**AC servo motor for machine-tool feed axes**

**Who needs it**
- Machine builders and retrofitters order one motor per axis from our catalogue. They want direct drive, exact position, and an axis that stays put when power fails.

**Output**
- 10.4 Nm continuous at 3000 rpm, 24 Nm peak; smooth at creep speed
- Holds 11 Nm without power
- Side load 1 kN at the middle of the shaft end, with 15,000 h bearing life at full speed

**Must fit**
- Machine face: 140 mm square flange, pilot 110 j6 x 3.5; four M8 threads on a 130 circle and four M10 clearance holes on a 165 circle, all on the diagonals
- Shaft end: 24 k6 x 50, plain, M8 centre thread
- Our drive: 300 V DC bus, 19.5 A continuous, 45 A peak; 24 V, 0.5 A to release the hold; thermistor input
- Feedback: absolute within one turn, sine/cosine plus serial line, 8 V supply
- Cable nuts: power 1 3/8-18 UNEF, leaving toward the shaft end; feedback M20 x 1

**Limits**
- 530 mm long, 155 mm wide, 220 mm high
- 26 kg
- Air up to 45 °C, no fan; IP65
- Position sensor replaceable with the motor on the machine

**Business**
- 2,000 a year
- Works cost aim: €650
- We are a medium-sized motor works with machining, grinding, sheet-metal, winding, painting and assembly. Our lathes take 350 mm of length. Regional suppliers offer castings, forgings, extrusions, mouldings, pressings, electronics and standard parts.

---

## What the axis asks

Output is 10.4 Nm x 314 rad/s = 3.3 kW, and the losses must leave without a fan. The worst mechanical case is 1 kN on the shaft end together with 24 Nm. The bearings are centred 25 and 285.5 mm behind the mounting face, so the front one carries 1000 x 310.5 / 260.5 = 1.19 kN, or 1.23 kN with its share of the rotor's weight. The rear one sees about 0.2 kN.

## Choices that fix the layout

| Question | Chosen | Rejected, and why |
|---|---|---|
| Rotor | Surface magnets | Induction cage: 4 % slip makes 0.04 x 3.3 kW = 130 W inside the rotor, where a fanless motor cools worst |
| Housing | Aluminium extrusion | Iron: the 4.7 kg body would weigh 12.5 kg and the motor 31 kg. Cast aluminium: 2° draft costs 5 mm a side even when split at mid-length |
| Fixed bearing | Rear, beside the brake | Front: 226 mm x 11.4e-6 x 80 K = 0.2 mm of drift in a 0.3 mm brake gap |
| Shaft | Two pieces, 325 mm and a pressed-in stub | One piece is 412 mm long, beyond our lathes |

## Torque from 19.5 and 45 amperes

The stator is 120 mm outside, 76 mm in the bore and 170 mm long. Nine full-pitch coils of eight turns fill 18 slots, which gives 24 turns a phase. I estimate 0.57 Nm/A warm: 11.1 Nm at 19.5 A and 25.7 Nm at 45 A. Seven turns would give 22.4 Nm at peak, and a 150 mm stack 22.6 Nm; both fall short. Everything but the stack takes 306 mm of length, so the 530 mm limit would allow 224 mm at most.

Back-EMF at 3000 rpm is 0.57 x 314 / 3 = 60 V a phase, or 146 V peak between lines, well inside the 300 V bus.

Each turn is seven 1.0 mm wires, 5.5 mm². Phase resistance is about 24 x 0.5 m x 0.024 / 5.5 = 0.052 ohm, so copper loss is 3 x 19.5² x 0.052 = 59 W.

Slots and poles would cog every 20°. Five rows of magnets, each turned 4° from the last, spread that over one full slot pitch. The cost aim favours this: 30 identical short arcs instead of long skewed ones. A glass bandage holds them and leaves 0.65 mm of running gap.

## Keeping a steel stator tight in warm aluminium

The stack is 0.25 mm oversize. With ±0.055 mm on the sheets and an H6 bore, the loosest fit is 0.173 mm. Aluminium outgrows steel by 11.4e-6 per K, so the fit vanishes after 0.173 / (120 x 11.4e-6) = 126 K, at 146 °C. My estimate for the housing when the thermistors trip is 137 °C, too near to trust the fit alone. At 170 °C the housing has grown 0.42 mm and clears the tightest stack, 0.305 mm over, by 0.12 mm.

## Bearings and the two-piece shaft

A 6206 (19.5 kN) at the front gives (19.5 / 1.23)³ million turns, about 22,000 h. A 6205 there would give 8,200 h. The 6206 floats against a wave spring, which takes up the length difference between shaft and housing. Bending at the front bearing is 50 Nm on 30 mm, 19 MPa, so stiffness and seats set the C45 shaft's diameter.

The rear 6205 sits on the stub. Its outer ring is nipped by a retainer that stands 0.3 mm clear of the shield's hub, so the screw force goes through the ring. Bearing seat and encoder taper are ground in one holding, so the encoder runs true to its bearing. The brake acts on the main shaft, so its torque never crosses the stub's pressed joint.

## Holding and measuring

The bought permanent-magnet brake holds 830 N x 0.0335 m x 0.4 = 11.1 Nm, or 10.7 Nm if the release spring's 35 N must still come off the 830 N. It is a holding brake, not one for stopping 24 Nm. If friction drops to 0.39 it holds 10.8 Nm, and a hanging axis may sink. A stronger brake must replace it, with 11 Nm guaranteed hot and worn; it may be longer, and must still release at 0.5 A. Shims slid in from the side set its gap.

The encoder sits on a 1:10 taper. A flat torque arm lets its body follow run-out but stops it turning.

## Water paths and wires

Greased O-rings seal three spigots; 2 mm cord in 1.6 mm of height is squeezed by a fifth. The flat gaskets that we cut go from 1 to 0.8 mm, where metal stops meet. A fluoroelastomer lip seals the shaft.

An elbow turns the power socket toward the shaft end. Seven leads pass a bushed window in the housing; earth goes to its own screw under the elbow. The elbow splits at 45°, so crimped contacts snap straight into the socket. The feedback board lies under the rear lid, on looped cables that let it lift out.

## Pieces and processes at 2,000 a year

| Pieces | Material | Process, and what it asks |
|---|---|---|
| Housing | 6063-T6 | Extruded, bored, honed: constant section |
| Front flange, rear shield, encoder housing | A356 | Gravity die cast, turned: draft, 1.5 mm stock |
| Lid, elbow, elbow cover, socket flange | A380 | Pressure die cast: draft, little or no machining |
| Laminations | M400-50A | Stamped from 0.5 mm sheet, welded |
| Shaft, encoder stub | C45 | Turned, ground between centres |
| Balance rings, board carrier | 6061-T6 | Turned |
| Bearing retainer | 11SMnPb30 | Turned, drilled, zinc plated |
| Torque arm; brake shims | 301; 304 stainless | Laser cut, flat |
| Gaskets; rating plate | NBR; PET | Die cut |
| Feedback board | FR4 | Made in a panel |

Cost decides the castings: milled from solid, the front flange would start as a 2 kg block and mostly become chips. Bearings, seals, brake, encoder, magnets, sockets and screws are bought.

## Building it, and getting back in

1. Wind and varnish the stator, then lower it into the hot housing from the rear, down to its shoulder.
2. Fit the flange. Build the rotor with its brake and both bearings.
3. Guide the rotor in from the rear on a mandrel and centre, because the magnets pull sideways. The 62 mm front bearing passes the 76 mm bore.
4. Plug in the brake, fit the rear shield and draw up the retainer.
5. Fit shaft seal, elbow, socket, encoder, encoder housing, board and lid.

To change the encoder, first prop a hanging axis, then take off lid, board, carrier and encoder housing. Undo the torque arm's two outer screws and slacken the hub's central screw; a bolt in the hub's M12 thread then bears on that screw and forces the hub off its taper. With the encoder away, the rear shield can come off too, and leaves bearing and brake on the shaft. That also lets the brake go, so the prop must stay.

## Check against the brief

| Target | Verdict |
|---|---|
| 10.4 / 24 Nm at 3000 rpm | To be tested; estimate 11.1 / 25.7 Nm |
| Smooth at creep speed | To be tested |
| 11 Nm holding | Not assured: 11.1 Nm at best is a thin margin; the stronger brake is to be tested |
| 1 kN, 15,000 h | Met for fatigue, 22,000 h; grease life to be tested |
| Machine face, shaft end, cable nuts | Met: 140 square, pilot 110 j6 x 3.5, M8 on 130, 11 mm holes on 165; 24 k6 x 50 with M8; 1 3/8-18 UNEF and M20 x 1 |
| Drive and feedback signals | To be tested; neither encoder nor board is specified with the serial line yet, and one must be |
| 530 x 155 x 220 mm | Met: 476 x 140.3 x 195.3 mm |
| 26 kg | Met: 23.5 kg |
| 45 °C air, no fan | Missed by the board's plugs; the rest to be tested |
| IP65 | To be tested, but first the elbow's three gaskets and all three O-rings must be FKM: NBR bears about 100 °C, and the housing may reach 137 °C |
| Sensor change on the machine | Met; its zero must be set again |
| €650 | Not costed; extrusion, castings and one magnet shape serve it, but suppliers' prices and our hours must be added up before release |

Weak spots, all still open:
- The stator fit has 9 K in hand, on a temperature estimate that may be 10 K off. A loose stator would turn and tear its leads, so a sealed screw through the housing must lock it.
- The board's room may reach about 87 °C, so its chips must bear 125 °C, and its plugs, rated to 85 °C, run at or over their limit. Plugs and headers rated to 105 °C must replace them.
- The housing, at up to 137 °C, burns a hand: the motor needs a hot-surface sign, and the machine a guard against touch, which its builder has yet to be asked for.
- The 165 circle on a 110 pilot is not the IEC FF165 face. A machine bored for that needs a 130 by 110 centring ring. Buyers must be asked which face they have; no answer is in yet.
- The pressed stub is one more joint to check for run-out, which must be measured on the first rotors before release.

## Not yet fit to hold an axis

The model that follows has none of these changes. Brake, stator screw, plugs, FKM seals, serial line and hot-surface sign hold up its release, as do the tests, the costing and the stub's run-out check.

design.py (build123d, millimetres) builds the pieces and their assembly, and ends with product, the parts list, where each made piece names the folder of its shop programs. Its other words: bodies: what moves as one, the first standing still; joins: how the copies of a body hold; joints: a tree, each at 0 in the pose drawn; after: joints that move first; stops: copies that meet at the end of a range; cables: drawn only; order: each copy with the way it comes from, and how far; show: about six seconds of the product at work; stands: false if it is held, hung or bolted down; mounted: what a wall, door or bench holds; bends: pressed aside as the other moves; part_of: the larger machine; in_place: wound, tied or threaded where it sits; carries: the load of its use; yearly: how many are made in a year; spec: the ratings, loads, sizes and flows of such a product; drives: what moves each axis; tolerances: datums, sizes and fits that matter, by piece. Part 1 of 3:

FILE: design.py
"""Permanent-magnet AC servo motor, 140 flange, 10.4 N m at 3000 rpm, with holding brake and digital feedback.

Round pieces are built along their own z, with y up; in the motor that z is x, from the flange face toward the encoder.
"""
import math

from build123d import *


# ---- Frame and shop allowances
FRAME = 140
AXIS_HEIGHT = FRAME / 2
CAST_STOCK, CAST_DRAFT = 1.5, 2  # gravity die castings
DIE_STOCK, DIE_DRAFT = 0.5, 1.5  # pressure die castings
LEAD_IN = 0.5
GASKET_T, GASKET_GAP, GASKET_PLAY = 1, 0.8, 0.3  # flat gaskets of 50 Shore A: free, squeezed to a metal stop, and clear of it
CORD, GROOVE_W, GROOVE_DEPTH = 2, 2.65, 1.6  # greased O-rings and their grooves
MOUTH_L, MOUTH_ANGLE = 2, 20  # lead-in for an O-ring, to ISO 3601-2
SPIGOT_D, SPIGOT_L, SPIGOT_BORE, SPIGOT_PLAY = 121, 7, 111, 0.04  # both shields in the housing, H7/g6
DOWEL_D, DOWEL_L, DOWEL_PLAY, DOWEL_AT = 4, 10, 0.3, (22, -63)  # clocks each shield
CLEARANCE, GASKET_HOLE = {3: 3.4, 4: 4.5, 5: 5.5, 6: 6.6}, {4: 4.3}  # ISO 273, medium and fine
PITCH = {3: 0.5, 4: 0.7, 5: 0.8, 6: 1, 8: 1.25, 12: 1.75}

# ---- Front flange: pilot 110 j6 x 3.5 and four M8 on a circle of 130, to IEC 60072 FT130
FLANGE_T, FLANGE_R, FLANGE_DRAFT = 18, 12, 1.5
PILOT_D, PILOT_H = 110, 3.5
MOUNT_PCD, MOUNT_D, MOUNT_SPOT_D, MOUNT_SPOT_DEPTH = 165, 11, 20, 1  # the maker's own pattern for M10 on the same pilot, which is not IEC FF165
ADAPTER_PCD, ADAPTER_THREAD, ADAPTER_DEPTH = 130, 8, 12  # blind
TIE_FAR, TIE_NEAR, TIE_THREAD, TIE_L, TIE_DEPTH = 62, 36, 6, 20, 15  # shield screws
TIE_BORE_D, TIE_BORE_DEPTH = 12, 10
RECESS_D, RECESS_DEPTH = 103, 8
LAND_ANGLES, LAND_W, LAND_H = (90, 215, 270, 325), 26, 4  # ramps on the recess wall
SEAL_BOSS_D, SEAL_Z, SEAL_D, SEAL_W = 58, 5, 50, 7  # the seal's open side and greased lip face outward
FLANGE_WEB, FRONT_HUB_D, FRONT_HUB_END, FRONT_THROAT = 6, 72, 34, 44
FLANGE_RIBS, RIB_W, RIB_TOP = 8, 5, 22
FRONT_BEARING, FRONT_BEARING_X = (30, 62, 16), 17  # 6206, floating
WAVE_D, WAVE_BORE, WAVE_STRIP, WAVE_H, WAVE_SQUEEZE = 61, 52, 0.6, 3, 0.3  # 5.5 high when free, and drawn just over its fitted height

# ---- Housing
HOUSING_X, HOUSING_L = FLANGE_T, 298
FACE_W, CHANNEL_R = 93, 12
BAND_W, FIN_GAP, FIN_PITCH, FIN_DEPTH, FIN_COUNT = 57, 3.5, 6, 3, 3
EXTRUDED_BORE, SHOULDER_D, RELIEF_D, UNDERCUT_W, SEAT_RAMP = 116, 118.5, 120.8, 3, 3
WINDOW_X, WINDOW_D, BUSH_BORE, BUSH_L, BUSH_COLLAR = 279, 20, 17.5, 11, 1  # for the leads, with a bush over its edges
EARTH_X, EARTH_THREAD, WASHER_T = 298.5, 4, 0.5
PLATE_X, PLATE_RISE, PLATE_L, PLATE_W, PLATE_T = 69.5, 5, 77, 39, 0.3  # rating plate

# ---- Stator: 18 slots, nine full-pitch coils of eight turns in star
STACK_X, SHEET, SHEETS = 50, 0.5, 340
STACK_L = SHEET * SHEETS
STATOR_D, STATOR_BORE, SHRINK_FIT, BLANK_TOLERANCE = 120, 76, 0.25, 0.055  # in its H6 bore the loosest stator is still tight when the thermistors trip
SLOTS, TOOTH_W, SLOT_MOUTH, SLOT_NECK, SLOT_TOP, SLOT_BOTTOM, SLOT_R = 18, 7, 2.5, 39, 40, 52, 2
WELD_NOTCHES, NOTCH_W, NOTCH_DEPTH = 6, 4, 1
STATOR_TURN = 180 / SLOTS  # brings the middle thermistor in line with the window
LINER_T, LINER_CUFF, WEDGE_T = 0.25, 3, 1  # the same aramid paper lies between the phases and round the end turns
COILS, COIL_SPAN, COIL_OVERRUN = 9, 60, 8
HEAD_NECK, HEAD_L, HEAD_T, HEAD_OUTER, HEAD_INNER = 10, 23, 5.6, 54, 45  # end turns, shingled from outside to inside
HEAD_FOOT, HEAD_RISE, LINKS_W = (5.2, 11), 2, 5  # the foot takes 56 wires of 1.0
SEPARATOR_LAP, SEPARATOR_OVERRUN = 1.5, 3  # past the end turns, along the axis and in degrees
GUARD_BORE, GUARD_T, GUARD_L, GUARD_FLANGE = 85, 0.8, 13, 3  # keeps the leads off the turning brake
SENSOR_SIZE, SENSOR_R, SENSOR_ANGLES = (10, 4, 3), 48, (50, 90, 130)  # one bead on each phase

# ---- Rotor: six poles on five packs, stepped through one slot pitch
CORE_D, CORE_BORE, CORE_FIT = 68, 35, 0.08  # on a knurled seat
POLES, POLE_ARC, MAGNET_T, MAGNET_L, ROWS, BOND = 6, 50, 3, 33.8, 5, 0.03
POLE_RIB_W, POLE_RIB_H, POLE_RIB_R = 5.6, 1, 0.3  # ribs between the poles locate the magnets
LIGHTENING_D, LIGHTENING_PCD = 8, 50
BANDAGE_T = 0.35
RING_D, RING_T = 74, 6

# ---- Shaft: end 24 k6 x 50 to DIN 748, centre hole DIN 332 DS M8
END_D, END_L, K_FIT = 24, 50, 0.01
CENTRE_THREAD, CENTRE_DEPTH, CENTRE_MOUTH = 8, 19, 12
COLLAR_D, WAIST_D, NECK_D = 38, 34, 29.5
TRACK_D = 29.9  # 30 h11 and hardened for the seal; the bearing passes over it
HUB_X, HUB_BORE, HUB_L, HUB_FIT = 231.5, 30, 20, 0.04  # H7/s6
KEY_W, KEY_H, KEY_L, KEY_DEPTH = 8, 7, 18, 4  # DIN 6885 A
REAR_BEARING, REAR_BEARING_X = (25, 52, 15), 278  # 6205, located both ways
CLIP_GROOVE, CLIP_T, CLIP_PLAY = 23.9, 1.2, 0.1  # DIN 471 25
# The lathe can't take the whole shaft, so rear journal and encoder taper are one stub, pressed in ahead of the bearing
SHAFT_END, STUB_D, STUB_DEPTH, STUB_FIT = 275, 18, 20, 0.04  # H7/s6
STUB_COLLAR_D = HUB_BORE - 0.05  # e8: the bearing's shoulder, over which the brake's hub is drawn off for service
JOURNAL_END, STUB_BODY_D, STUB_BODY_END, STUB_CENTRE = 297, 18, 335, 6
TAPER_X, TAPER_D, TAPER_L, TAPER, STUB_THREAD, STUB_THREAD_DEPTH = 342, 12, 20, 1 / 10, 5, 12

# ---- Holding brake, permanent-magnet type, and bearing retainer
BRAKE_D, BRAKE_X, BRAKE_L, BRAKE_BORE, BRAKE_GAP = 80, HUB_X + HUB_L, 20, 42, 0.3
BRAKE_FLANGE_D, BRAKE_FLANGE_T, BRAKE_PCD, BRAKE_THREAD = 100, 4, 90, 5
# The gap is gauged with the shield tried on and the rotor pushed back; three forked shims, picked from 0.3 to 0.8, slide in under the slack screws
SHIM_T, SHIM_W, SHIM_IN, SHIM_OUT = 0.5, 16, 11, 9
ARMATURE_T, ARMATURE_PLAY, BRAKE_SPRING_T, BRAKE_SPRING_D, BRAKE_SPRING_BORE = 5, 0.5, 0.5, 70, 50
HUB_D, HUB_FLANGE_D, HUB_FLANGE_T = 46, 72, 4
RIVET_D, RIVET_HEAD_D, RIVET_HEAD_T, RIVET_PCD, RIVET_ROOM_D = 4, 7, 1.5, 60, 8
LEAD_OUT, LEAD_OUT_R, BRAKE_WAYS = (12, 8), 44, 2  # a potted post carries the brake's header through the retainer
# The retainer stands clear of the shield's hub: four screws at 2 N m nip the bearing's outer ring with 10 kN, which holds 29 N m
RETAINER_T, RETAINER_GAP, RETAINER_PCD, RETAINER_THREAD, RETAINER_SCREW_L, RETAINER_SINK_D = 8, 0.3, 60, 4, 40, 7.5
RETAINER_BORE, RETAINER_NOSE, RETAINER_PLAY, RETAINER_NOTCH = 34, 3, 0.05, (14, 12, 4.5)

# ---- Rear shield
SHIELD_X = HOUSING_X + HOUSING_L
SHIELD_T, STEP_D, STEP_END, SCALLOP_D = 8, 132, 16, 14
REBATE_D, REBATE_L = 128, 3.5  # the round step's turned end
SHIELD_WALL, REAR_HUB_D, REAR_THROAT, BOSS_D = 7, 65, 46, 11
NOSE_RECESS_D, NOSE_RECESS_DEPTH, ARM_PAD_W, ARM_PAD_H = 57, 4, 10, 1  # the torque arm stands free on two pads
CAN_SPIGOT_D, CAN_PCD, CAN_THREAD, CAN_DEPTH, CAN_RIB_W, CAN_RIB_TOP = 74, 94, 4, 10.5, 9, -3

# ---- Encoder and torque arm
ENCODER_D, ENCODER_L, ENCODER_HUB_D, ENCODER_PCD, ENCODER_PAD = 58, 40, 20, 48, 1
# A bolt in the hub's forcing thread bears on the slackened central screw, and draws the hub off its taper
FORCING_THREAD, FORCING_L, HUB_WEB, HUB_SINK_D = 12, 8, 4, 10
# Four straight leaves bend to run-out, 150 N/mm, and carry torque along their length, 9000 N m/rad: the encoder rings at 1600 Hz
ARM_T, ARM_SIDE, ARM_D, ARM_BORE, LEAF_W, SLIT_W, SLIT_L = 0.8, 55, 71, 14, 1, 1, 38
ARM_PCD, ARM_EAR_W, ARM_THREAD, ARM_DEPTH = 65, 7.5, 3, 7

# ---- Encoder housing (the can), board carrier and lid
CAN_X, CAN_L = SHIELD_X + STEP_END, 67
CAN_FOOT_D, CAN_D, CAN_DRAFT = 110, 101, 0.8
CAN_ROOM_D, CAN_ROOM_DRAFT, BULGE_D, POST_D = 94, 1.25, 17, 6.5
FLUTE_ANGLE, FLUTE_W, FLUTE_START = 30, 9.5, 16
LEVER_ANGLE, LEVER_W, LEVER_REACH, LEVER_DEPTH = 60, 8, 6, 1.5  # two notches for levering the foot off its O-ring
PAD_W, PAD_TOP, PAD_END = 28, 54.5, 60
FEEDBACK_Z, FEEDBACK_D, FEEDBACK_H, FEEDBACK_HOLE = 19, 20, 19, 16
FEEDBACK_NECK_D, FEEDBACK_THREAD_L = 19, 8
FEEDBACK_FLANGE, FEEDBACK_PITCH, FEEDBACK_THREAD = (26, 36, 3), (19, 29), 3
FEEDBACK_HOLE_DEPTH, FEEDBACK_DEPTH = 11, 5.5
CARRIER_X = CAN_X + CAN_L + GASKET_GAP
CARRIER_D, CARRIER_T = 98, 7
CARRIER_SPIGOT_D, CARRIER_SPIGOT_L, CARRIER_BORE, CARRIER_PLAY = 78, 3, 54, 0.1
RIM_PCD, POST_ANGLE, POST_THREAD, POST_DEPTH, POST_BORE_D, POST_BORE_DEPTH = 88, 60, 3, 7.5, 6, 3.2
STOP_D, STOP_ARC, STOP_GAP_W = 92, 48, 12  # a raised ring on each face, milled away between the posts, stops the gaskets' squeeze
PRY_W, PRY_L, PRY_DEPTH, PRY_R = 8, 4, 2.5, 1.5  # notch for lifting the lid
LID_X = CARRIER_X + CARRIER_T + GASKET_GAP
LID_D, LID_H, LID_THREAD = 97, 14, 4
LID_WALL, LID_RIM, LID_BOSS_D = 3, 4.5, 11  # the rim seals inside the notch
BOARD_D, BOARD_T, BOARD_PCD, BOARD_THREAD, BOARD_HOLE = 74, 1.6, 64, 3, 3.2
HEADER_Y, HEADER_PITCH, HEADER_H, SOCKET_WAYS, ENCODER_WAYS, PLUG_GRIP = 18, 2, 6, 12, 8, 0.04  # JST PH

# ---- Power elbow, built upright about the middle of its foot
ELBOW_X = 286
FOOT, FOOT_T, FOOT_R, FOOT_PITCH, FOOT_THREAD, FOOT_DEPTH = 50, 4, 5, 40, 4, 8.5
PLINTH_H, PLINTH_BEVEL, SCREW_SEAT_R = 2.5, 20, 4.5  # the foot is thicker between its screws
FOOT_STOP = 16.5  # from here outward a pad under each screw stands on the housing
ELBOW_W, ELBOW_FLAT, ELBOW_H, ELBOW_DRAFT = 42, 25, 52, 1
CROWN_BEVEL, ELBOW_CORNER, MITRE_H, SOCKET_H = 5, 10, 34, 33.5
ELBOW_WALL, ROOM_FRONT, ROOM_H, ROOM_DRAFT = 3.3, 21, 46.5, 1.5
NECK, NECK_R, NECK_FRONT, NECK_ROOT_W, NECK_BORE, NECK_PITCH, NECK_THREAD, NECK_DEPTH = 40, 4, 33, 32, 28, 31, 3, 6
NECK_PAD_L, NECK_PAD_W, NECK_PAD_H = 7, 8, 1
COVER_SCREW_X, COVER_SCREW_Y, COVER_THREAD, COVER_DEPTH, LEDGE_H, LEDGE_Y = 2, 16, 3, 9, 8, 12.5  # screws midway along the face: it seals either way round
COVER_STOP_L, COVER_STOP_IN, COVER_STOP_OUT = 8, 13.5, 19.5  # a pad round each screw stands on the elbow
COVER_BOSS_X, COVER_BOSS_Y, COVER_BOSS_Z, COVER_BOSS_L = -5, 11, 22, 26
CLAMP_T = 9
SHELL_D, SHELL_L = 35, 18  # takes a plug nut 1 3/8-18 UNEF, as MIL-DTL-5015 size 22
SHELL_COLLAR_D, SHELL_COLLAR_T, SHELL_TAIL_D, SHELL_TAIL_L, INSERT_TAIL = 37, 2, 24, 5, 8
BRIDGE_W, BRIDGE_L = 2.5, 6  # bonds the shell to the earth contact
POWER_PIN_D, SIGNAL_PIN_D = 3.6, 1.6  # contact sizes 8 and 16
POWER_PIN_R, SIGNAL_PIN_AT, PIN_TAIL, SHELL_KEY_W = 6, 6, 14, 2.4


def polar(radius, angle):
    return radius * math.cos(math.radians(angle)), radius * math.sin(math.radians(angle))


def circle_of(diameter, count, first=0):
    return [polar(diameter / 2, first + k * 360 / count) for k in range(count)]


def corners_of(width, height):
    return [(u * width / 2, v * height / 2) for u, v in ((1, 1), (-1, 1), (-1, -1), (1, -1))]


def lean(length, angle):
    return length * math.tan(math.radians(angle))


# ---- Hole patterns and places that follow from the sizes
MOUNT_HOLES = circle_of(MOUNT_PCD, 4, 45)
ADAPTER_HOLES = circle_of(ADAPTER_PCD, 4, 45)
REAR_TIES = corners_of(2 * TIE_FAR, 2 * TIE_NEAR)
FRONT_TIES = REAR_TIES + corners_of(2 * TIE_NEAR, 2 * TIE_FAR)
RETAINER_HOLES = circle_of(RETAINER_PCD, 4, FLUTE_ANGLE)
BRAKE_ANGLES = (30, 150, 270)
BRAKE_HOLES = [polar(BRAKE_PCD / 2, angle) for angle in BRAKE_ANGLES]
CAN_HOLES = circle_of(CAN_PCD, 4, FLUTE_ANGLE)
ARM_HOLES = circle_of(ARM_PCD, 2)
ENCODER_HOLES = circle_of(ENCODER_PCD, 2, 90)
POST_HOLES = circle_of(RIM_PCD, 4, POST_ANGLE)
LID_HOLES = circle_of(RIM_PCD, 4, FLUTE_ANGLE)
BOARD_HOLES = circle_of(BOARD_PCD, 3)
FEEDBACK_HOLES = corners_of(*FEEDBACK_PITCH)
FOOT_HOLES = corners_of(FOOT_PITCH, FOOT_PITCH)
NECK_HOLES = corners_of(NECK_PITCH, NECK_PITCH)
COVER_HOLES = [(COVER_SCREW_X, COVER_SCREW_Y), (COVER_SCREW_X, -COVER_SCREW_Y)]
POWER_PINS = circle_of(2 * POWER_PIN_R, 4)
SIGNAL_PINS = corners_of(2 * SIGNAL_PIN_AT, 2 * SIGNAL_PIN_AT)
STACK_END, PACK_L, PACK_SHEETS = STACK_X + STACK_L, STACK_L / ROWS, SHEETS // ROWS
O_RING_Z, MOUTH_FLARE = MOUTH_L + GROOVE_W / 2, round(lean(MOUTH_L, MOUTH_ANGLE), 2)
SHIM_X = BRAKE_X + BRAKE_L
RETAINER_X = SHIM_X + SHIM_T
RETAINER_END = RETAINER_X + RETAINER_T
REAR_HUB_END = RETAINER_END + RETAINER_GAP - SHIELD_X
RETAINER_SCREW_X = RETAINER_X + 0.5 + RETAINER_SCREW_L
REAR_SHOULDER = REAR_BEARING_X + REAR_BEARING[2] - SHIELD_X
CLIP_X, HUB_END = REAR_BEARING_X + REAR_BEARING[2], HUB_X + HUB_L
ARM_X = CAN_X + SPIGOT_L + ARM_PAD_H
ENCODER_X = ARM_X + ARM_T
BOARD_X = CARRIER_X + CARRIER_T + CARRIER_SPIGOT_L
HOUSING_TOP = Plane((0, FRAME / 2, -HOUSING_X), x_dir=(0, 0, 1), z_dir=(0, 1, 0))
CAN_PAD = Plane((0, PAD_TOP, FEEDBACK_Z), x_dir=(-1, 0, 0), z_dir=(0, 1, 0))
MITRE = Plane((0, 0, MITRE_H), x_dir=(1, 0, -1), z_dir=(1, 0, 1))
NECK_BACK = Plane((9 - NECK_FRONT, 0, SOCKET_H), z_dir=(-1, 0, -lean(1, ELBOW_DRAFT)))
NECK_FACE = Plane((-NECK_FRONT, 0, SOCKET_H), x_dir=(0, -1, 0), z_dir=(-1, 0, 0))


# ---- Sketch helpers
def outline(points, plane=Plane.XY):
    """A closed outline; a point's third number is the radius of that corner."""
    if sum(a[0] * b[1] - a[1] * b[0] for a, b in zip(points, [*points[1:], points[0]])) < 0:
        points = points[::-1]
    with BuildSketch(plane) as sketch:
        Polygon(*[p[:2] for p in points], align=None)
        for radius in sorted({p[2] for p in points if len(p) > 2}):
            spots = [Vector(*p[:2]) for p in points if p[2:] == (radius,)]
            fillet([v for v in sketch.vertices() if any((Vector(v) - s).length < 1e-6 for s in spots)], radius)
    return sketch.sketch


def section(*points):
    """Half a section through the axis, as (radius, z)."""
    return outline(points, Plane.XZ)


def annulus(outside, bore=0, z=0):
    with BuildSketch(Plane.XY.offset(z)) as sketch:
        Circle(outside / 2)
        if bore:
            Circle(bore / 2, mode=Mode.SUBTRACT)
    return sketch.sketch


def drill(plane, places, diameter, depth):
    """Plain holes down from a face; threads are drawn at their major diameter."""
    with Locations(*[plane * Pos(*p) for p in places]):
        Cylinder(diameter / 2, depth, align=(Align.CENTER, Align.CENTER, Align.MAX), mode=Mode.SUBTRACT)


def tap(plane, places, thread, depth):
    """Blind tapped holes: the thread, and the tap drill's run-out and point below it."""
    core, floor = (thread - PITCH[thread]) / 2, -depth - 3 * PITCH[thread]
    with BuildPart(mode=Mode.PRIVATE) as hole:
        revolve(section((0, 0), (thread / 2, 0), (thread / 2, -depth), (core, -depth), (core, floor), (0, floor - lean(core, 20))), Axis.Z)
    with Locations(*[plane * Pos(*p) for p in places]):
        add(hole.part, mode=Mode.SUBTRACT)


def top(z):
    return Plane.XY.offset(z)


def underside(z):
    """A face that looks toward -z; holes in it keep their x and change the sign of y."""
    return Plane((0, 0, z), x_dir=(1, 0, 0), z_dir=(0, 0, -1))


def mirrored(places):
    return [(x, -y) for x, y in places]


def spigot(diameter, root, way):
    """A spigot's outside from its root to its tip, with O-ring groove and lead-in."""
    r, floor, near, far = (diameter - SPIGOT_PLAY) / 2, diameter / 2 - GROOVE_DEPTH, MOUTH_L, MOUTH_L + GROOVE_W
    steps = [(r, 0), (r, near), (floor, near), (floor, far), (r, far), (r, SPIGOT_L - LEAD_IN), (r - LEAD_IN, SPIGOT_L)]
    return [(radius, root + way * z) for radius, z in steps]


def fourfold(eighth):
    """A square section from the points of one half face, which end on the diagonal."""
    quarter = eighth + [(p[1], p[0], *p[2:]) for p in eighth[-2::-1]]
    points = []
    for _ in range(4):
        points += quarter
        quarter = [(p[1], -p[0], *p[2:]) for p in quarter]
    return points


def octagon(width, flat, radius):
    pairs = zip(corners_of(width, flat), corners_of(flat, width))
    return [(*p, radius) for k, pair in enumerate(pairs) for p in pair[::(-1) ** k]]


# ---- Front flange
def cast_front_flange():
    stock, web = CAST_STOCK, RECESS_DEPTH + FLANGE_WEB
    back, nose, tip = FLANGE_T + stock, -PILOT_H - stock, FLANGE_T + SPIGOT_L + stock
    hub_end, seat = FRONT_HUB_END + stock, FRONT_BEARING[1] / 2 - stock
    wall = RECESS_D / 2 - lean(RECESS_DEPTH + PILOT_H, CAST_DRAFT)
    with BuildPart() as flange:
        with BuildSketch(top(back)):
            RectangleRounded(FRAME, FRAME, FLANGE_R)
        extrude(amount=-FLANGE_T - 2 * stock, taper=FLANGE_DRAFT)
        extrude(annulus(SPIGOT_D - 4, z=-stock), back + stock, mode=Mode.SUBTRACT)
        revolve(section(
            (PILOT_D / 2 + stock + 0.3, -stock), (PILOT_D / 2 + stock, nose), (RECESS_D / 2, nose), (wall, RECESS_DEPTH, 2),
            (SEAL_BOSS_D / 2 + 1, RECESS_DEPTH, 1), (SEAL_BOSS_D / 2, SEAL_Z - stock), (FRONT_THROAT / 2 - stock + 0.4, SEAL_Z - stock),
            (FRONT_THROAT / 2 - stock, web + stock), (seat - lean(hub_end - web, CAST_DRAFT), web + stock, 1.5), (seat, hub_end),
            (FRONT_HUB_D / 2, hub_end), (FRONT_HUB_D / 2 + lean(hub_end - web, CAST_DRAFT), web, 3),
            (SPIGOT_BORE / 2 - lean(tip - web, CAST_DRAFT), web, 3), (SPIGOT_BORE / 2, tip),
            (SPIGOT_D / 2 + stock, tip), (SPIGOT_D / 2 + stock + 0.3, back), (SPIGOT_D / 2 + stock + 0.3, -stock)), Axis.Z)
        # ribs from the hub to the spigot
        with BuildSketch(top(web - 1)):
            with PolarLocations((FRONT_HUB_D + SPIGOT_BORE) / 4, FLANGE_RIBS):
                Rectangle((SPIGOT_BORE - FRONT_HUB_D) / 2 + 3, RIB_W)
        extrude(amount=RIB_TOP - web + 1, taper=CAST_DRAFT)
        # ramps on the wall of the recess, with draft on their flanks
        ramp = section((RECESS_D / 2 + 1, 1 - PILOT_H), (RECESS_D / 2, 1 - PILOT_H), (wall - LAND_H, RECESS_DEPTH + 1), (RECESS_D / 2 + 1, RECESS_DEPTH + 1))
        half = math.degrees(LAND_W / wall) / 2
        for angle in LAND_ANGLES:
            sector = [(0, 0), polar(FRAME / 2, angle - half), polar(FRAME / 2, angle + half)]
            with BuildPart():
                extrude(outline(sector, top(RECESS_DEPTH + 1)), -RECESS_DEPTH - PILOT_H - 1, taper=CAST_DRAFT)
                revolve(ramp, Axis.Z, mode=Mode.INTERSECT)
    return flange.part


FLANGE_FRONT_CUT = [(FRAME, 0), (PILOT_D / 2, 0), (PILOT_D / 2, LEAD_IN - PILOT_H), (PILOT_D / 2 - LEAD_IN, -PILOT_H)]
SEAL_SEAT = [(SEAL_D / 2 + LEAD_IN, SEAL_Z), (SEAL_D / 2, SEAL_Z + LEAD_IN), (SEAL_D / 2, SEAL_Z + SEAL_W), (FRONT_THROAT / 2, SEAL_Z + SEAL_W)]
FRONT_SEAT = [((FRONT_BEARING[1] + 2 * K_FIT) / 2 + 1, FRONT_HUB_END), ((FRONT_BEARING[1] + 2 * K_FIT) / 2, FRONT_HUB_END - 1),
              ((FRONT_BEARING[1] + 2 * K_FIT) / 2, FRONT_BEARING_X - WAVE_H), (FRONT_THROAT / 2, FRONT_BEARING_X - WAVE_H)]


def make_front_flange():
    tip = FLANGE_T + SPIGOT_L
    with BuildPart() as flange:
        add(cast_front_flange())
        # mounting face and pilot; spigot; seal seat, throat and bearing seat
        revolve(section(*FLANGE_FRONT_CUT, (0, -PILOT_H), (0, -10), (FRAME, -10)), Axis.Z, mode=Mode.SUBTRACT)
        revolve(section((FRAME, FLANGE_T), *spigot(SPIGOT_D, FLANGE_T, 1), (SPIGOT_BORE / 2 - 1, tip), (SPIGOT_BORE / 2 - 1, tip + 5), (FRAME, tip + 5)), Axis.Z, mode=Mode.SUBTRACT)
        revolve(section((0, 0), (SEAL_BOSS_D / 2 + 2, 0), (SEAL_BOSS_D / 2 + 2, SEAL_Z), *SEAL_SEAT, *FRONT_SEAT[::-1],
                        (FRONT_HUB_D, FRONT_HUB_END), (FRONT_HUB_D, FRONT_HUB_END + 5), (0, FRONT_HUB_END + 5)), Axis.Z, mode=Mode.SUBTRACT)
        drill(top(FLANGE_T), MOUNT_HOLES, MOUNT_D, FLANGE_T)
        drill(top(FLANGE_T), MOUNT_HOLES, MOUNT_SPOT_D, MOUNT_SPOT_DEPTH)
        drill(underside(0), FRONT_TIES, CLEARANCE[TIE_THREAD], FLANGE_T)
        drill(underside(0), FRONT_TIES, TIE_BORE_D, TIE_BORE_DEPTH)
        tap(underside(0), ADAPTER_HOLES, ADAPTER_THREAD, ADAPTER_DEPTH)
        drill(top(FLANGE_T), [DOWEL_AT], DOWEL_D + DOWEL_PLAY, DOWEL_L / 2)
    return flange.part


# ---- Housing
def fin_points():
    face, points = FRAME / 2, []
    for k in range(FIN_COUNT):
        edge = BAND_W / 2 + k * FIN_PITCH
        points += [(edge, face, 0.5), (edge, face - FIN_DEPTH, 1), (edge + FIN_GAP, face - FIN_DEPTH, 1), (edge + FIN_GAP, face, 0.5)]
    return points


CHANNEL = [(FACE_W / 2, FRAME / 2, 1), (FACE_W / 2, FACE_W / 2, CHANNEL_R)]
HOUSING_SECTION = fourfold(fin_points() + CHANNEL)
SHOULDER_Z, SEAT_END = STACK_X - HOUSING_X, STACK_END - HOUSING_X + 1
HOUSING_FOOT_HOLES = [(ELBOW_X + u, v) for u, v in FOOT_HOLES]
DOWEL_DEPTH = DOWEL_L / 2 + 1
SPIGOT_SEAT = [(SPIGOT_D / 2 + MOUTH_FLARE, 0), (SPIGOT_D / 2, MOUTH_L), (SPIGOT_D / 2, SPIGOT_L + 1)]
HOUSING_FRONT = [*SPIGOT_SEAT, (SHOULDER_D / 2, SPIGOT_L + 1), (SHOULDER_D / 2, SHOULDER_Z)]
HOUSING_REAR = [*[(r, HOUSING_L - z) for r, z in SPIGOT_SEAT], (RELIEF_D / 2, HOUSING_L - SPIGOT_L - 1), (RELIEF_D / 2, SEAT_END + SEAT_RAMP), (STATOR_D / 2, SEAT_END)]


def make_housing():
    undercut = [(RELIEF_D / 2, SHOULDER_Z), (RELIEF_D / 2, SHOULDER_Z + UNDERCUT_W), (STATOR_D / 2, SHOULDER_Z + UNDERCUT_W)]
    with BuildPart() as housing:
        extrude(outline(HOUSING_SECTION), HOUSING_L)
        # spigot seats, the stator's shoulder with its undercut, its seat and the relief behind it
        revolve(section((0, 0), *HOUSING_FRONT, *undercut, *HOUSING_REAR[::-1], (0, HOUSING_L)), Axis.Z, mode=Mode.SUBTRACT)
        tap(underside(0), FRONT_TIES, TIE_THREAD, TIE_DEPTH)
        tap(top(HOUSING_L), REAR_TIES, TIE_THREAD, TIE_DEPTH)
        drill(underside(0), mirrored([DOWEL_AT]), DOWEL_D - 0.02, DOWEL_DEPTH + 1)
        drill(top(HOUSING_L), [DOWEL_AT], DOWEL_D - 0.02, DOWEL_DEPTH + 1)
        drill(HOUSING_TOP, [(WINDOW_X, 0)], WINDOW_D, 15)
        drill(HOUSING_TOP, [(EARTH_X, 0)], EARTH_THREAD, 15)
        tap(HOUSING_TOP, HOUSING_FOOT_HOLES, FOOT_THREAD, FOOT_DEPTH)
    return housing.part


PLATE_OUTLINE = [(*p, 1) for p in corners_of(PLATE_L, PLATE_W)]


def make_rating_plate():
    with BuildPart() as plate:
        extrude(outline(PLATE_OUTLINE), PLATE_T)
    return plate.part


# ---- Rear shield
NOSE_END = ARM_X - SHIELD_X


def cast_rear_shield():
    stock, floor = CAST_STOCK, STEP_END - SHIELD_WALL
    tip, back, nose, hub_end = -SPIGOT_L - stock, STEP_END + stock, NOSE_END + stock, REAR_HUB_END - stock
    seat, throat, waist = REAR_BEARING[1] / 2 - stock, REAR_THROAT / 2 - stock, REAR_SHOULDER + 4
    with BuildPart() as shield:
        extrude(outline(fourfold(CHANNEL), top(-stock)), SHIELD_T + stock, taper=CAST_DRAFT)
        with BuildSketch(top(SHIELD_T)):
            Circle(STEP_D / 2)
            with Locations(*REAR_TIES):
                Circle(SCALLOP_D / 2, mode=Mode.SUBTRACT)
        extrude(amount=back - SHIELD_T, taper=CAST_DRAFT)
        extrude(annulus(SPIGOT_D - 4, z=-stock), back + stock, mode=Mode.SUBTRACT)
        revolve(section(
            (SPIGOT_D / 2 + stock + 0.3, -stock), (SPIGOT_D / 2 + stock, tip), (SPIGOT_BORE / 2, tip), (SPIGOT_BORE / 2 - lean(floor - tip, CAST_DRAFT), floor, 3),
            (REAR_HUB_D / 2 + lean(floor - hub_end, CAST_DRAFT), floor, 3), (REAR_HUB_D / 2, hub_end), (seat, hub_end),
            (seat - 0.5, REAR_SHOULDER - stock, 1), (throat + 0.2, REAR_SHOULDER - stock), (throat, waist), (throat + 2.5, waist + 1),
            (throat + 2.5 + lean(nose - waist, CAST_DRAFT), nose), (CAN_SPIGOT_D / 2 + stock, nose), (CAN_SPIGOT_D / 2 + stock + 0.3, back),
            (SPIGOT_D / 2 + stock + 0.3, back)), Axis.Z)
        # bosses for the retainer's screws, and ribs that take the can's screws
        with BuildSketch(top(hub_end)):
            with PolarLocations(REAR_HUB_D / 2, 4, FLUTE_ANGLE):
                Circle(BOSS_D / 2)
        extrude(amount=floor - hub_end + 1, taper=-1)
        with BuildSketch(top(floor + 1)):
            with PolarLocations((REAR_HUB_D + SPIGOT_BORE) / 4, 4, FLUTE_ANGLE):
                Rectangle((SPIGOT_BORE - REAR_HUB_D) / 2 + 3, CAN_RIB_W)
        extrude(amount=CAN_RIB_TOP - floor - 1, taper=CAST_DRAFT)
    return shield.part


REAR_SEAT = [((REAR_BEARING[1] + K_FIT) / 2 + LEAD_IN, REAR_HUB_END), ((REAR_BEARING[1] + K_FIT) / 2, REAR_HUB_END + LEAD_IN),
             ((REAR_BEARING[1] + K_FIT) / 2, REAR_SHOULDER), (REAR_THROAT / 2, REAR_SHOULDER), (REAR_THROAT / 2, REAR_SHOULDER + 6)]


STEP_CUT = [(REBATE_D / 2, STEP_END), (REBATE_D / 2, STEP_END - REBATE_L), (STEP_D / 2 + 1, STEP_END - REBATE_L)]
CAN_SPIGOT = spigot(CAN_SPIGOT_D, STEP_END, 1)
CAN_SPIGOT += [(CAN_SPIGOT[-1][0], NOSE_END)]
NOSE_RECESS = [(NOSE_RECESS_D / 2, NOSE_END), (NOSE_RECESS_D / 2, NOSE_END - NOSE_RECESS_DEPTH), (REAR_THROAT / 2, NOSE_END - NOSE_RECESS_DEPTH)]
RETAINER_SINK_DEPTH = ARM_X - RETAINER_SCREW_X


def make_rear_shield():
    with BuildPart() as shield:
        add(cast_rear_shield())
        # housing face and spigot; hub face and bearing seat; step, can face, spigot and recess
        revolve(section((FRAME, 0), *spigot(SPIGOT_D, 0, -1), (SPIGOT_BORE / 2 - 1, -SPIGOT_L), (SPIGOT_BORE / 2 - 1, -SPIGOT_L - 5), (FRAME, -SPIGOT_L - 5)), Axis.Z, mode=Mode.SUBTRACT)
        revolve(section((0, REAR_HUB_END - 5), (FRAME, REAR_HUB_END - 5), (FRAME, REAR_HUB_END), *REAR_SEAT, (0, REAR_SEAT[-1][1])), Axis.Z, mode=Mode.SUBTRACT)
        revolve(section(*STEP_CUT[::-1], *CAN_SPIGOT, *NOSE_RECESS, (REAR_THROAT / 2, NOSE_END + 5), (STEP_D / 2 + 1, NOSE_END + 5)), Axis.Z, mode=Mode.SUBTRACT)
        with BuildSketch(top(NOSE_END)):
            Circle(CAN_SPIGOT_D / 2)
            Rectangle(CAN_SPIGOT_D + 1, ARM_PAD_W, mode=Mode.SUBTRACT)
        extrude(amount=-ARM_PAD_H, mode=Mode.SUBTRACT)
        drill(top(SHIELD_T), REAR_TIES, CLEARANCE[TIE_THREAD], SHIELD_T)
        drill(underside(0), mirrored([DOWEL_AT]), DOWEL_D + DOWEL_PLAY, DOWEL_L / 2)
        # the retainer's screws go in from the rear, so the shield comes off and leaves the bearing on the shaft
        drill(top(NOSE_END), RETAINER_HOLES, RETAINER_SINK_D, RETAINER_SINK_DEPTH)
        drill(top(NOSE_END), RETAINER_HOLES, CLEARANCE[RETAINER_THREAD], NOSE_END - REAR_HUB_END)
        tap(top(STEP_END), CAN_HOLES, CAN_THREAD, CAN_DEPTH)
        tap(top(NOSE_END), ARM_HOLES, ARM_THREAD, ARM_DEPTH)
    return shield.part


NOSE_R, CUP_R, CUP_FLOOR = (BRAKE_BORE - RETAINER_PLAY) / 2, (REAR_BEARING[1] + RETAINER_PLAY) / 2, REAR_BEARING_X - RETAINER_X
RETAINER_FRONT = [(NOSE_R - LEAD_IN, -RETAINER_NOSE), (NOSE_R, LEAD_IN - RETAINER_NOSE), (NOSE_R, 0), (BRAKE_FLANGE_D / 2, 0)]
RETAINER_CUP = [(CUP_R + 0.3, RETAINER_T), (CUP_R, RETAINER_T - 0.3), (CUP_R, CUP_FLOOR), (REAR_THROAT / 2, CUP_FLOOR),
                (REAR_THROAT / 2, CUP_FLOOR - 1), (RETAINER_BORE / 2, CUP_FLOOR - 1)]


def make_bearing_retainer():
    """Its cup sits on the bearing's outer ring, and its nose centres the brake."""
    width, depth, radius = RETAINER_NOTCH
    with BuildPart() as retainer:
        revolve(section((RETAINER_BORE / 2, -RETAINER_NOSE), *RETAINER_FRONT, (BRAKE_FLANGE_D / 2, RETAINER_T), *RETAINER_CUP), Axis.Z)
        drill(top(RETAINER_T), RETAINER_HOLES, RETAINER_THREAD, RETAINER_T)
        drill(top(RETAINER_T), BRAKE_HOLES, BRAKE_THREAD, RETAINER_T)
        with BuildSketch():
            with Locations((0, BRAKE_FLANGE_D / 2)):
                RectangleRounded(width, 2 * depth, radius)
        extrude(amount=RETAINER_T, mode=Mode.SUBTRACT)
    return retainer.part


# ---- Stator
def slot_side(depth, inset=0):
    """Half the slot's width at that distance from the axis; the teeth have parallel sides."""
    return lean(depth, 180 / SLOTS) - (TOOTH_W / 2 + inset) / math.cos(math.pi / SLOTS)


def slot_body(start, inset):
    bottom = SLOT_BOTTOM - inset
    return [(start, -slot_side(start, inset)), (bottom, -slot_side(bottom, inset), SLOT_R - inset), (bottom, slot_side(bottom, inset), SLOT_R - inset), (start, slot_side(start, inset))]


SLOT = [(STATOR_BORE / 2 - 1, -SLOT_MOUTH / 2), (SLOT_NECK, -SLOT_MOUTH / 2), *slot_body(SLOT_TOP, 0), (SLOT_NECK, SLOT_MOUTH / 2), (STATOR_BORE / 2 - 1, SLOT_MOUTH / 2)]
NOTCH = [(STATOR_D / 2 + 1, -NOTCH_W / 2), (STATOR_D / 2 - NOTCH_DEPTH, -NOTCH_W / 2, 0.5), (STATOR_D / 2 - NOTCH_DEPTH, NOTCH_W / 2, 0.5), (STATOR_D / 2 + 1, NOTCH_W / 2)]


def make_stator_lamination():
    slot, notch = outline(SLOT), outline(NOTCH)
    with BuildPart() as lamination:
        with BuildSketch():
            Circle((STATOR_D + SHRINK_FIT) / 2)
            Circle(STATOR_BORE / 2, mode=Mode.SUBTRACT)
            with PolarLocations(0, SLOTS):
                add(slot, mode=Mode.SUBTRACT)
            with PolarLocations(0, WELD_NOTCHES, 180 / SLOTS):
                add(notch, mode=Mode.SUBTRACT)
        extrude(amount=SHEET)
    return lamination.part


def slot_lips(inset):
    """The tooth tips' slope, from one side of the slot over its mouth to the other."""
    root, tip = SLOT_TOP + 0.7 * inset, SLOT_NECK + 1.1 * inset
    return [(root, slot_side(root, inset)), (tip, SLOT_MOUTH / 2), (tip, -SLOT_MOUTH / 2), (root, -slot_side(root, inset))]


def make_slot_liner():
    """Its lips fold along the tooth tips, under the wedge."""
    outer, inner = (slot_lips(inset)[2:] + slot_body(SLOT_TOP, inset)[1:3] + slot_lips(inset)[:2] for inset in (0, LINER_T))
    with BuildPart() as liner:
        with BuildSketch(top(-LINER_CUFF)):
            add(outline(outer))
            add(outline(inner), mode=Mode.SUBTRACT)
            Rectangle(2 * SLOT_TOP, SLOT_MOUTH, mode=Mode.SUBTRACT)
        extrude(amount=STACK_L + 2 * LINER_CUFF)
    return liner.part


def make_slot_wedge():
    """As long as the liner, so that 3 of creepage or more lie between copper and core."""
    high = SLOT_TOP + WEDGE_T
    side = slot_side(high, LINER_T)
    with BuildPart() as wedge:
        extrude(outline([*slot_lips(LINER_T), (high, -side), (high, side)], top(-LINER_CUFF)), STACK_L + 2 * LINER_CUFF)
    return wedge.part


HEAD_FALL, COIL_PITCH = (HEAD_OUTER - HEAD_INNER) / COIL_SPAN, 360 / COILS
HEAD_R = HEAD_OUTER + HEAD_FALL * COIL_OVERRUN + HEAD_T / 2


def spiral_band(first, last, inward, thickness, z):
    """A band between two angles that follows an end turn, so far inward of its middle."""
    angles = [first + (last - first) * k / 12 for k in range(13)]
    with BuildSketch(top(z)) as band:
        with BuildLine():
            outer, inner = ([polar(HEAD_OUTER - HEAD_FALL * a - inward + way * thickness / 2, a) for a in angles] for way in (1, -1))
            Spline(*outer)
            Spline(*inner)
            Line(outer[0], inner[0])
            Line(outer[-1], inner[-1])
        make_face()
    return band.sketch


def make_coil():
    """Two slot sides a pole pitch apart, and an end turn at each end that passes under the next coil's."""
    side = [(*p[:2], SLOT_R - LINER_T) for p in slot_body(SLOT_TOP + WEDGE_T, LINER_T)]
    foot = [(*p, 1) for p in corners_of(*HEAD_FOOT)[2:] + corners_of(*HEAD_FOOT)[:2]]
    cuff, neck = STACK_L / 2 + LINER_CUFF, STACK_L / 2 + HEAD_NECK
    with BuildPart() as coil:
        extrude(spiral_band(-COIL_OVERRUN, COIL_SPAN + COIL_OVERRUN, 0, HEAD_T, neck), HEAD_L - HEAD_NECK, dir=(0, 0, 1))
        fillet(coil.edges().group_by(Axis.Z)[-1].filter_by(GeomType.LINE), 8)
        for angle, radius in ((0, HEAD_OUTER), (COIL_SPAN, HEAD_INNER)):
            slot = Plane.XY.rotated((0, 0, angle))
            landing = Plane((*polar(radius, angle), neck - HEAD_RISE), x_dir=slot.x_dir * radius + slot.y_dir * math.degrees(HEAD_FALL), z_dir=(0, 0, 1))
            extrude(outline(side, slot), cuff)
            loft([outline(side, slot.offset(cuff)).face(), outline(foot, landing).face()], ruled=True)
            extrude(outline(foot, landing), HEAD_RISE)
        mirror(about=Plane.XY)
    return coil.part


def make_phase_separator():
    """Lies between the end turns of two phases, and stands past them all round."""
    first, last = -COIL_OVERRUN - SEPARATOR_OVERRUN, COIL_SPAN - COIL_PITCH + COIL_OVERRUN + SEPARATOR_OVERRUN
    with BuildPart() as separator:
        extrude(spiral_band(first, last, HEAD_FALL * COIL_PITCH / 2, LINER_T, 0), HEAD_L - HEAD_NECK + 2 * SEPARATOR_LAP, dir=(0, 0, 1))
    return separator.part


def make_head_cap():
    """Covers the front end turns toward the housing and the flange's spigot."""
    with BuildPart() as cap:
        extrude(annulus(2 * (HEAD_R + LINER_T), 2 * HEAD_R), HEAD_L)
        extrude(annulus(2 * (HEAD_R + LINER_T), 2 * (HEAD_R - LINKS_W), HEAD_L), LINER_T)
    return cap.part


def make_head_sleeve():
    with BuildPart() as sleeve:
        extrude(annulus(2 * (HEAD_R + LINER_T), 2 * HEAD_R), HEAD_L + LINKS_W)
    return sleeve.part


def make_lead_guard():
    with BuildPart() as guard:
        extrude(annulus(GUARD_BORE + 2 * GUARD_T, GUARD_BORE), GUARD_L)
        extrude(annulus(GUARD_BORE + 2 * GUARD_FLANGE, GUARD_BORE), GUARD_T)
    return guard.part


def make_coil_links():
    """The sleeved links between the coils of each phase, and the star point, laced into a ring."""
    with BuildPart() as links:
        revolve(section((HEAD_R - LINKS_W, 0, 1), (HEAD_R, 0, 1), (HEAD_R, LINKS_W, 1), (HEAD_R - LINKS_W, LINKS_W, 1)), Axis.Z)
    return links.part


def make_thermistor():
    with BuildPart() as sensor:
        with BuildSketch():
            RectangleRounded(*SENSOR_SIZE[:2], 1.5)
        extrude(amount=SENSOR_SIZE[2])
    return sensor.part


# ---- Rotor
FRONT_SEAT_D, REAR_SEAT_D, CORE_SEAT_D, HUB_SEAT_D = FRONT_BEARING[0] + K_FIT, REAR_BEARING[0] + K_FIT, CORE_BORE + CORE_FIT, HUB_BORE + HUB_FIT
COLLAR_X, COLLAR_END = FRONT_BEARING_X + FRONT_BEARING[2], STACK_X - RING_T
SHAFT_FRONT = [((END_D + K_FIT) / 2 - 1, -END_L), ((END_D + K_FIT) / 2, 1 - END_L), ((END_D + K_FIT) / 2, 0, 0.8), (TRACK_D / 2 - 1, 0), (TRACK_D / 2, 2),
               (TRACK_D / 2, FRONT_BEARING_X - 3), (FRONT_SEAT_D / 2, FRONT_BEARING_X - 1), (FRONT_SEAT_D / 2, COLLAR_X), (COLLAR_D / 2, COLLAR_X)]
SHAFT_REAR = [(COLLAR_D / 2, COLLAR_END), (CORE_SEAT_D / 2, COLLAR_END), (CORE_SEAT_D / 2, STACK_END + RING_T), (WAIST_D / 2, STACK_END + RING_T + 2),
              (WAIST_D / 2, HUB_X), (HUB_SEAT_D / 2, HUB_X), (HUB_SEAT_D / 2, HUB_END), (NECK_D / 2, HUB_END + 2),
              (NECK_D / 2, SHAFT_END - LEAD_IN), (NECK_D / 2 - LEAD_IN, SHAFT_END)]
KEY_X = HUB_X + HUB_L / 2


def centre_hole(face, mouth):
    with BuildPart(mode=Mode.PRIVATE) as hole:
        revolve(section((0, 0), (mouth / 2, 0), (0, -lean(mouth / 2, 60))), Axis.Z)
    with Locations(face):
        add(hole.part, mode=Mode.SUBTRACT)


def make_shaft():
    with BuildPart() as shaft:
        revolve(section((0, -END_L), *SHAFT_FRONT, *SHAFT_REAR, (0, SHAFT_END)), Axis.Z)
        # centre holes: the front one is tapped, the rear one reamed for the stub
        tap(underside(-END_L), [(0, 0)], CENTRE_THREAD, CENTRE_DEPTH)
        centre_hole(underside(-END_L), CENTRE_MOUTH)
        drill(top(SHAFT_END), [(0, 0)], STUB_D, STUB_DEPTH + 2)
        centre_hole(top(SHAFT_END), STUB_D + 2 * LEAD_IN)
        with BuildSketch(Plane((0, HUB_BORE / 2 - KEY_DEPTH, KEY_X), x_dir=(0, 0, 1), z_dir=(0, 1, 0))):
            SlotOverall(KEY_L, KEY_W)
        extrude(amount=KEY_H, mode=Mode.SUBTRACT)
    return shaft.part


LIGHTENING_HOLES = circle_of(LIGHTENING_PCD, POLES)

def make_rotor_lamination():
    with BuildPart() as lamination:
        with BuildSketch() as blank:
            Circle(CORE_D / 2)
            with PolarLocations(CORE_D / 2, POLES, 180 / POLES):
                Rectangle(2 * POLE_RIB_H, POLE_RIB_W)
            fillet([v for v in blank.vertices() if abs(v.Y) > 1], POLE_RIB_R)
            Circle(CORE_BORE / 2, mode=Mode.SUBTRACT)
        extrude(amount=SHEET)
        drill(top(SHEET), LIGHTENING_HOLES, LIGHTENING_D, SHEET)
    return lamination.part


def make_balance_ring():
    with BuildPart() as ring:
        extrude(annulus(RING_D, CORE_BORE), RING_T)
        chamfer(ring.edges().filter_by(GeomType.CIRCLE), LEAD_IN)
    return ring.part


def make_magnet():
    inner, outer = CORE_D / 2 + BOND, CORE_D / 2 + MAGNET_T
    with BuildPart() as magnet:
        revolve(section((inner, 0), (outer, 0), (outer, MAGNET_L), (inner, MAGNET_L)).rotate(Axis.Z, -POLE_ARC / 2), Axis.Z, POLE_ARC)
    return magnet.part


def make_bandage():
    with BuildPart() as bandage:
        extrude(annulus(CORE_D + 2 * MAGNET_T + 2 * BANDAGE_T, CORE_D + 2 * MAGNET_T), STACK_L)
    return bandage.part


STUB_L, PLUG_R = TAPER_X + TAPER_L - SHAFT_END, (STUB_D + STUB_FIT) / 2
STUB_PLUG = [(PLUG_R - LEAD_IN, -STUB_DEPTH), (PLUG_R, 1.5 - STUB_DEPTH), (PLUG_R, 0), (STUB_COLLAR_D / 2, 0)]
STUB_NOSE = [(r, x - SHAFT_END) for r, x in (
    (STUB_COLLAR_D / 2, REAR_BEARING_X), (REAR_SEAT_D / 2, REAR_BEARING_X), (REAR_SEAT_D / 2, JOURNAL_END - 1), (REAR_SEAT_D / 2 - LEAD_IN, JOURNAL_END),
    (STUB_BODY_D / 2, JOURNAL_END), (STUB_BODY_D / 2, STUB_BODY_END - LEAD_IN), (STUB_BODY_D / 2 - LEAD_IN, STUB_BODY_END), (TAPER_D / 2, STUB_BODY_END),
    (TAPER_D / 2, TAPER_X), ((TAPER_D - TAPER * TAPER_L) / 2, TAPER_X + TAPER_L))]


def make_encoder_stub():
    """Plug, rear journal and taper are ground in one holding, so the encoder runs true to its bearing."""
    with BuildPart() as stub:
        revolve(section((0, -STUB_DEPTH), *STUB_PLUG, *STUB_NOSE, (0, STUB_L)), Axis.Z)
        extrude(annulus(STUB_COLLAR_D, CLIP_GROOVE, CLIP_X - SHAFT_END), CLIP_T + CLIP_PLAY, mode=Mode.SUBTRACT)
        tap(top(STUB_L), [(0, 0)], STUB_THREAD, STUB_THREAD_DEPTH)
        centre_hole(top(STUB_L), STUB_CENTRE)
        centre_hole(underside(-STUB_DEPTH), STUB_CENTRE)
    return stub.part


# ---- Brake
def wavy_ring(outside, bore, strip, rise, waves, gap=0):
    """A ring of strip in waves, lowest on its x axis; closed, or open there by so many degrees."""
    angles = [gap / 2 + (360 - gap) * k / (12 * waves) for k in range(12 * waves + (gap > 0))]
    rims = [Edge.make_spline([Vector(*polar(d / 2, a), rise * (1 - math.cos(math.radians(waves * a))) / 2) for a in angles], periodic=not gap) for d in (bore, outside)]
    with BuildPart() as ring:
        extrude(Face.make_surface_from_curves(*rims), strip, dir=(0, 0, 1))
    return ring.part


def make_brake_magnet():
    """Pole body with its permanent magnet; the potted release coil, a part of its own, lies in the groove between the poles."""
    flange = BRAKE_L - BRAKE_FLANGE_T
    with BuildPart() as magnet:
        revolve(section((BRAKE_BORE / 2, 2), (26, 2), (26, 0), (30, 0), (30, 13), (36, 13), (36, 0), (BRAKE_D / 2, 0), (BRAKE_D / 2, flange),
                        (BRAKE_FLANGE_D / 2, flange), (BRAKE_FLANGE_D / 2, BRAKE_L), (BRAKE_BORE / 2 + LEAD_IN, BRAKE_L), (BRAKE_BORE / 2, BRAKE_L - LEAD_IN)), Axis.Z)
        drill(top(BRAKE_L), BRAKE_HOLES, CLEARANCE[BRAKE_THREAD], BRAKE_FLANGE_T)
        with BuildSketch(top(BRAKE_L)):
            with Locations((0, LEAD_OUT_R)):
                RectangleRounded(*LEAD_OUT, 2)
        extrude(amount=SHIM_T + RETAINER_T)
    return magnet.part


def make_brake_shim():
    """A fork round one of the brake's screws, with a tab that stands out to be gripped."""
    with BuildPart() as shim:
        with BuildSketch() as blank:
            with Locations(((SHIM_OUT - SHIM_IN) / 2, 0)):
                Rectangle(SHIM_IN + SHIM_OUT, SHIM_W)
            with Locations((-SHIM_IN, 0)):
                SlotCenterToCenter(2 * SHIM_IN, CLEARANCE[BRAKE_THREAD], mode=Mode.SUBTRACT)
            fillet([v for v in blank.vertices() if abs(v.X) > SHIM_OUT - 1], 1)
        extrude(amount=SHIM_T)
    return shim.part


def make_brake_coil():
    with BuildPart() as coil:
        extrude(annulus(72, 60, 1), 12)
    return coil.part


HUB_FACE = HUB_L - ARMATURE_T - BRAKE_GAP - BRAKE_SPRING_T
HUB_RIVETS, ARMATURE_RIVETS = circle_of(RIVET_PCD, 3), circle_of(RIVET_PCD, 3, 60)


def rivets(face, places):
    """Rivets that hold the flat spring to a face; each is drawn as one with what it is set in"""
    with Locations(*[face * Pos(*p) for p in places]):
        Cylinder(RIVET_D / 2, BRAKE_SPRING_T, align=(Align.CENTER, Align.CENTER, Align.MIN))
        with Locations((0, 0, BRAKE_SPRING_T)):
            Cylinder(RIVET_HEAD_D / 2, RIVET_HEAD_T, align=(Align.CENTER, Align.CENTER, Align.MIN))


def make_brake_hub():
    with BuildPart() as hub:
        extrude(annulus(HUB_D, HUB_BORE), HUB_L)
        extrude(annulus(HUB_FLANGE_D, HUB_BORE, HUB_FACE - HUB_FLANGE_T), HUB_FLANGE_T)
        with BuildSketch():
            Rectangle(KEY_W, HUB_BORE / 2 - KEY_DEPTH + KEY_H + 0.3, align=(Align.CENTER, Align.MIN))
        extrude(amount=HUB_L, mode=Mode.SUBTRACT)
        drill(top(HUB_FACE), ARMATURE_RIVETS, RIVET_ROOM_D, HUB_FLANGE_T)
        rivets(top(HUB_FACE), HUB_RIVETS)
    return hub.part


def make_brake_armature():
    with BuildPart() as armature:
        extrude(annulus(BRAKE_D, HUB_D + ARMATURE_PLAY), -ARMATURE_T)
        drill(underside(-ARMATURE_T), mirrored(HUB_RIVETS), RIVET_ROOM_D, RIVET_HEAD_T + 0.5)
        rivets(underside(-ARMATURE_T), mirrored(ARMATURE_RIVETS))
    return armature.part


def make_brake_spring():
    """Flat when free, and riveted in turn to hub and armature: it carries the torque without play, and, drawn out by the gap as here, pulls back with 35 N."""
    with BuildPart() as spring:
        add(wavy_ring(BRAKE_SPRING_D, BRAKE_SPRING_BORE, BRAKE_SPRING_T, BRAKE_GAP, 3))
        drill(top(1), HUB_RIVETS + ARMATURE_RIVETS, RIVET_D, 2)
    return spring.part


# ---- Encoder
def make_encoder():
    with BuildPart() as encoder:
        extrude(annulus(ENCODER_D, ENCODER_HUB_D + 0.2, ENCODER_PAD), ENCODER_L)
        chamfer(encoder.edges().filter_by(GeomType.CIRCLE).group_by(SortBy.RADIUS)[-1], 1)
        with BuildSketch():
            with Locations(*ENCODER_HOLES):
                Circle(3.5)
        extrude(amount=ENCODER_PAD)
        drill(underside(0), ENCODER_HOLES, ARM_THREAD, 8)
    return encoder.part


TAPER_ROOM = TAPER_L + 1.5
ENCODER_WEB = TAPER_X + TAPER_ROOM + HUB_WEB - ENCODER_X


def make_encoder_hub():
    start, small = TAPER_X - ENCODER_X, (TAPER_D - TAPER * TAPER_ROOM) / 2
    with BuildPart() as hub:
        revolve(section((TAPER_D / 2, start), (ENCODER_HUB_D / 2, start), (ENCODER_HUB_D / 2, ENCODER_L), (0, ENCODER_L), (0, start + TAPER_ROOM), (small, start + TAPER_ROOM)), Axis.Z)
        for diameter, depth in ((CLEARANCE[STUB_THREAD], ENCODER_L), (HUB_SINK_D, ENCODER_L - ENCODER_WEB), (FORCING_THREAD, FORCING_L)):
            drill(top(ENCODER_L), [(0, 0)], diameter, depth)
    return hub.part


def make_torque_arm():
    """A stiff frame with a leaf along each side: two carry the ears on the shield, two the lugs on the encoder."""
    inside = ARM_SIDE - 2 * LEAF_W
    with BuildSketch() as slits:
        with PolarLocations((inside - SLIT_W) / 2, 4):
            Rectangle(SLIT_W, SLIT_L)
        with PolarLocations(ARM_SIDE / 2, 2, 90):
            SlotCenterToCenter(ARM_SIDE - ENCODER_PCD, ARM_EAR_W + 2 * SLIT_W)
            SlotCenterToCenter(ARM_SIDE - ENCODER_PCD, ARM_EAR_W, mode=Mode.SUBTRACT)
        Rectangle(inside, inside, mode=Mode.INTERSECT)
        fillet([v for v in slits.vertices() if max(abs(v.X), abs(v.Y)) > inside / 2 - SLIT_W - 0.01], 0.4)
    with BuildPart() as arm:
        with BuildSketch() as blank:
            Rectangle(ARM_SIDE, ARM_SIDE)
            Circle(ARM_D / 2, mode=Mode.INTERSECT)
            SlotCenterToCenter(ARM_PCD, ARM_EAR_W)
            fillet([v for v in blank.vertices() if abs(v.X) < ARM_SIDE / 2 + 0.01], 0.5)
            add(slits.sketch, mode=Mode.SUBTRACT)
            Circle(ARM_BORE / 2, mode=Mode.SUBTRACT)
        extrude(amount=ARM_T)
        drill(top(ARM_T), ARM_HOLES + ENCODER_HOLES, CLEARANCE[ARM_THREAD], ARM_T)
    return arm.part


# ---- Encoder housing, board carrier and lid
def cast_encoder_housing():
    stock, end = CAST_STOCK, CAN_L + CAST_STOCK
    with BuildPart() as can:
        extrude(annulus(CAN_FOOT_D, z=-stock), SPIGOT_L + stock, taper=DIE_DRAFT)
        extrude(annulus(CAN_D, z=SPIGOT_L), end - SPIGOT_L, taper=CAN_DRAFT)
        # pad for the feedback socket
        pad = [(PAD_W / 2, CAN_D / 2 - 10), (PAD_W / 2, PAD_TOP + stock + 1, 1), (-PAD_W / 2, PAD_TOP + stock + 1, 1), (-PAD_W / 2, CAN_D / 2 - 10)]
        extrude(outline(pad, top(-stock)), PAD_END + stock, taper=CAN_DRAFT)
        # the room, which goes round the flutes and the posts
        with BuildSketch(top(end)) as room:
            Circle(CAN_ROOM_D / 2)
            with Locations(*CAN_HOLES):
                Circle(BULGE_D / 2, mode=Mode.SUBTRACT)
            with PolarLocations(RIM_PCD / 2 + 5, 4, POST_ANGLE):
                SlotCenterToCenter(10, POST_D, mode=Mode.SUBTRACT)
            fillet([v for v in room.vertices() if math.hypot(v.X, v.Y) > CAN_ROOM_D / 2 - 1e-6 and abs(v.Y) > 1], 2.5)
        extrude(amount=SPIGOT_L - end, taper=CAN_ROOM_DRAFT, mode=Mode.SUBTRACT)
        fillet(can.faces().filter_by(Plane.XY).filter_by_position(Axis.Z, SPIGOT_L - 0.01, SPIGOT_L + 0.01).sort_by(SortBy.AREA)[-1].edges(), 1)
        extrude(annulus(CAN_SPIGOT_D - 2 * stock, z=SPIGOT_L), -SPIGOT_L - stock, taper=DIE_DRAFT, mode=Mode.SUBTRACT)
        # flutes for the screws that hold the foot
        with BuildSketch(top(end)):
            with PolarLocations(CAN_PCD / 2 + 5, 4, FLUTE_ANGLE):
                SlotCenterToCenter(10, FLUTE_W)
        extrude(amount=FLUTE_START - end, taper=CAN_DRAFT, mode=Mode.SUBTRACT)
    return can.part
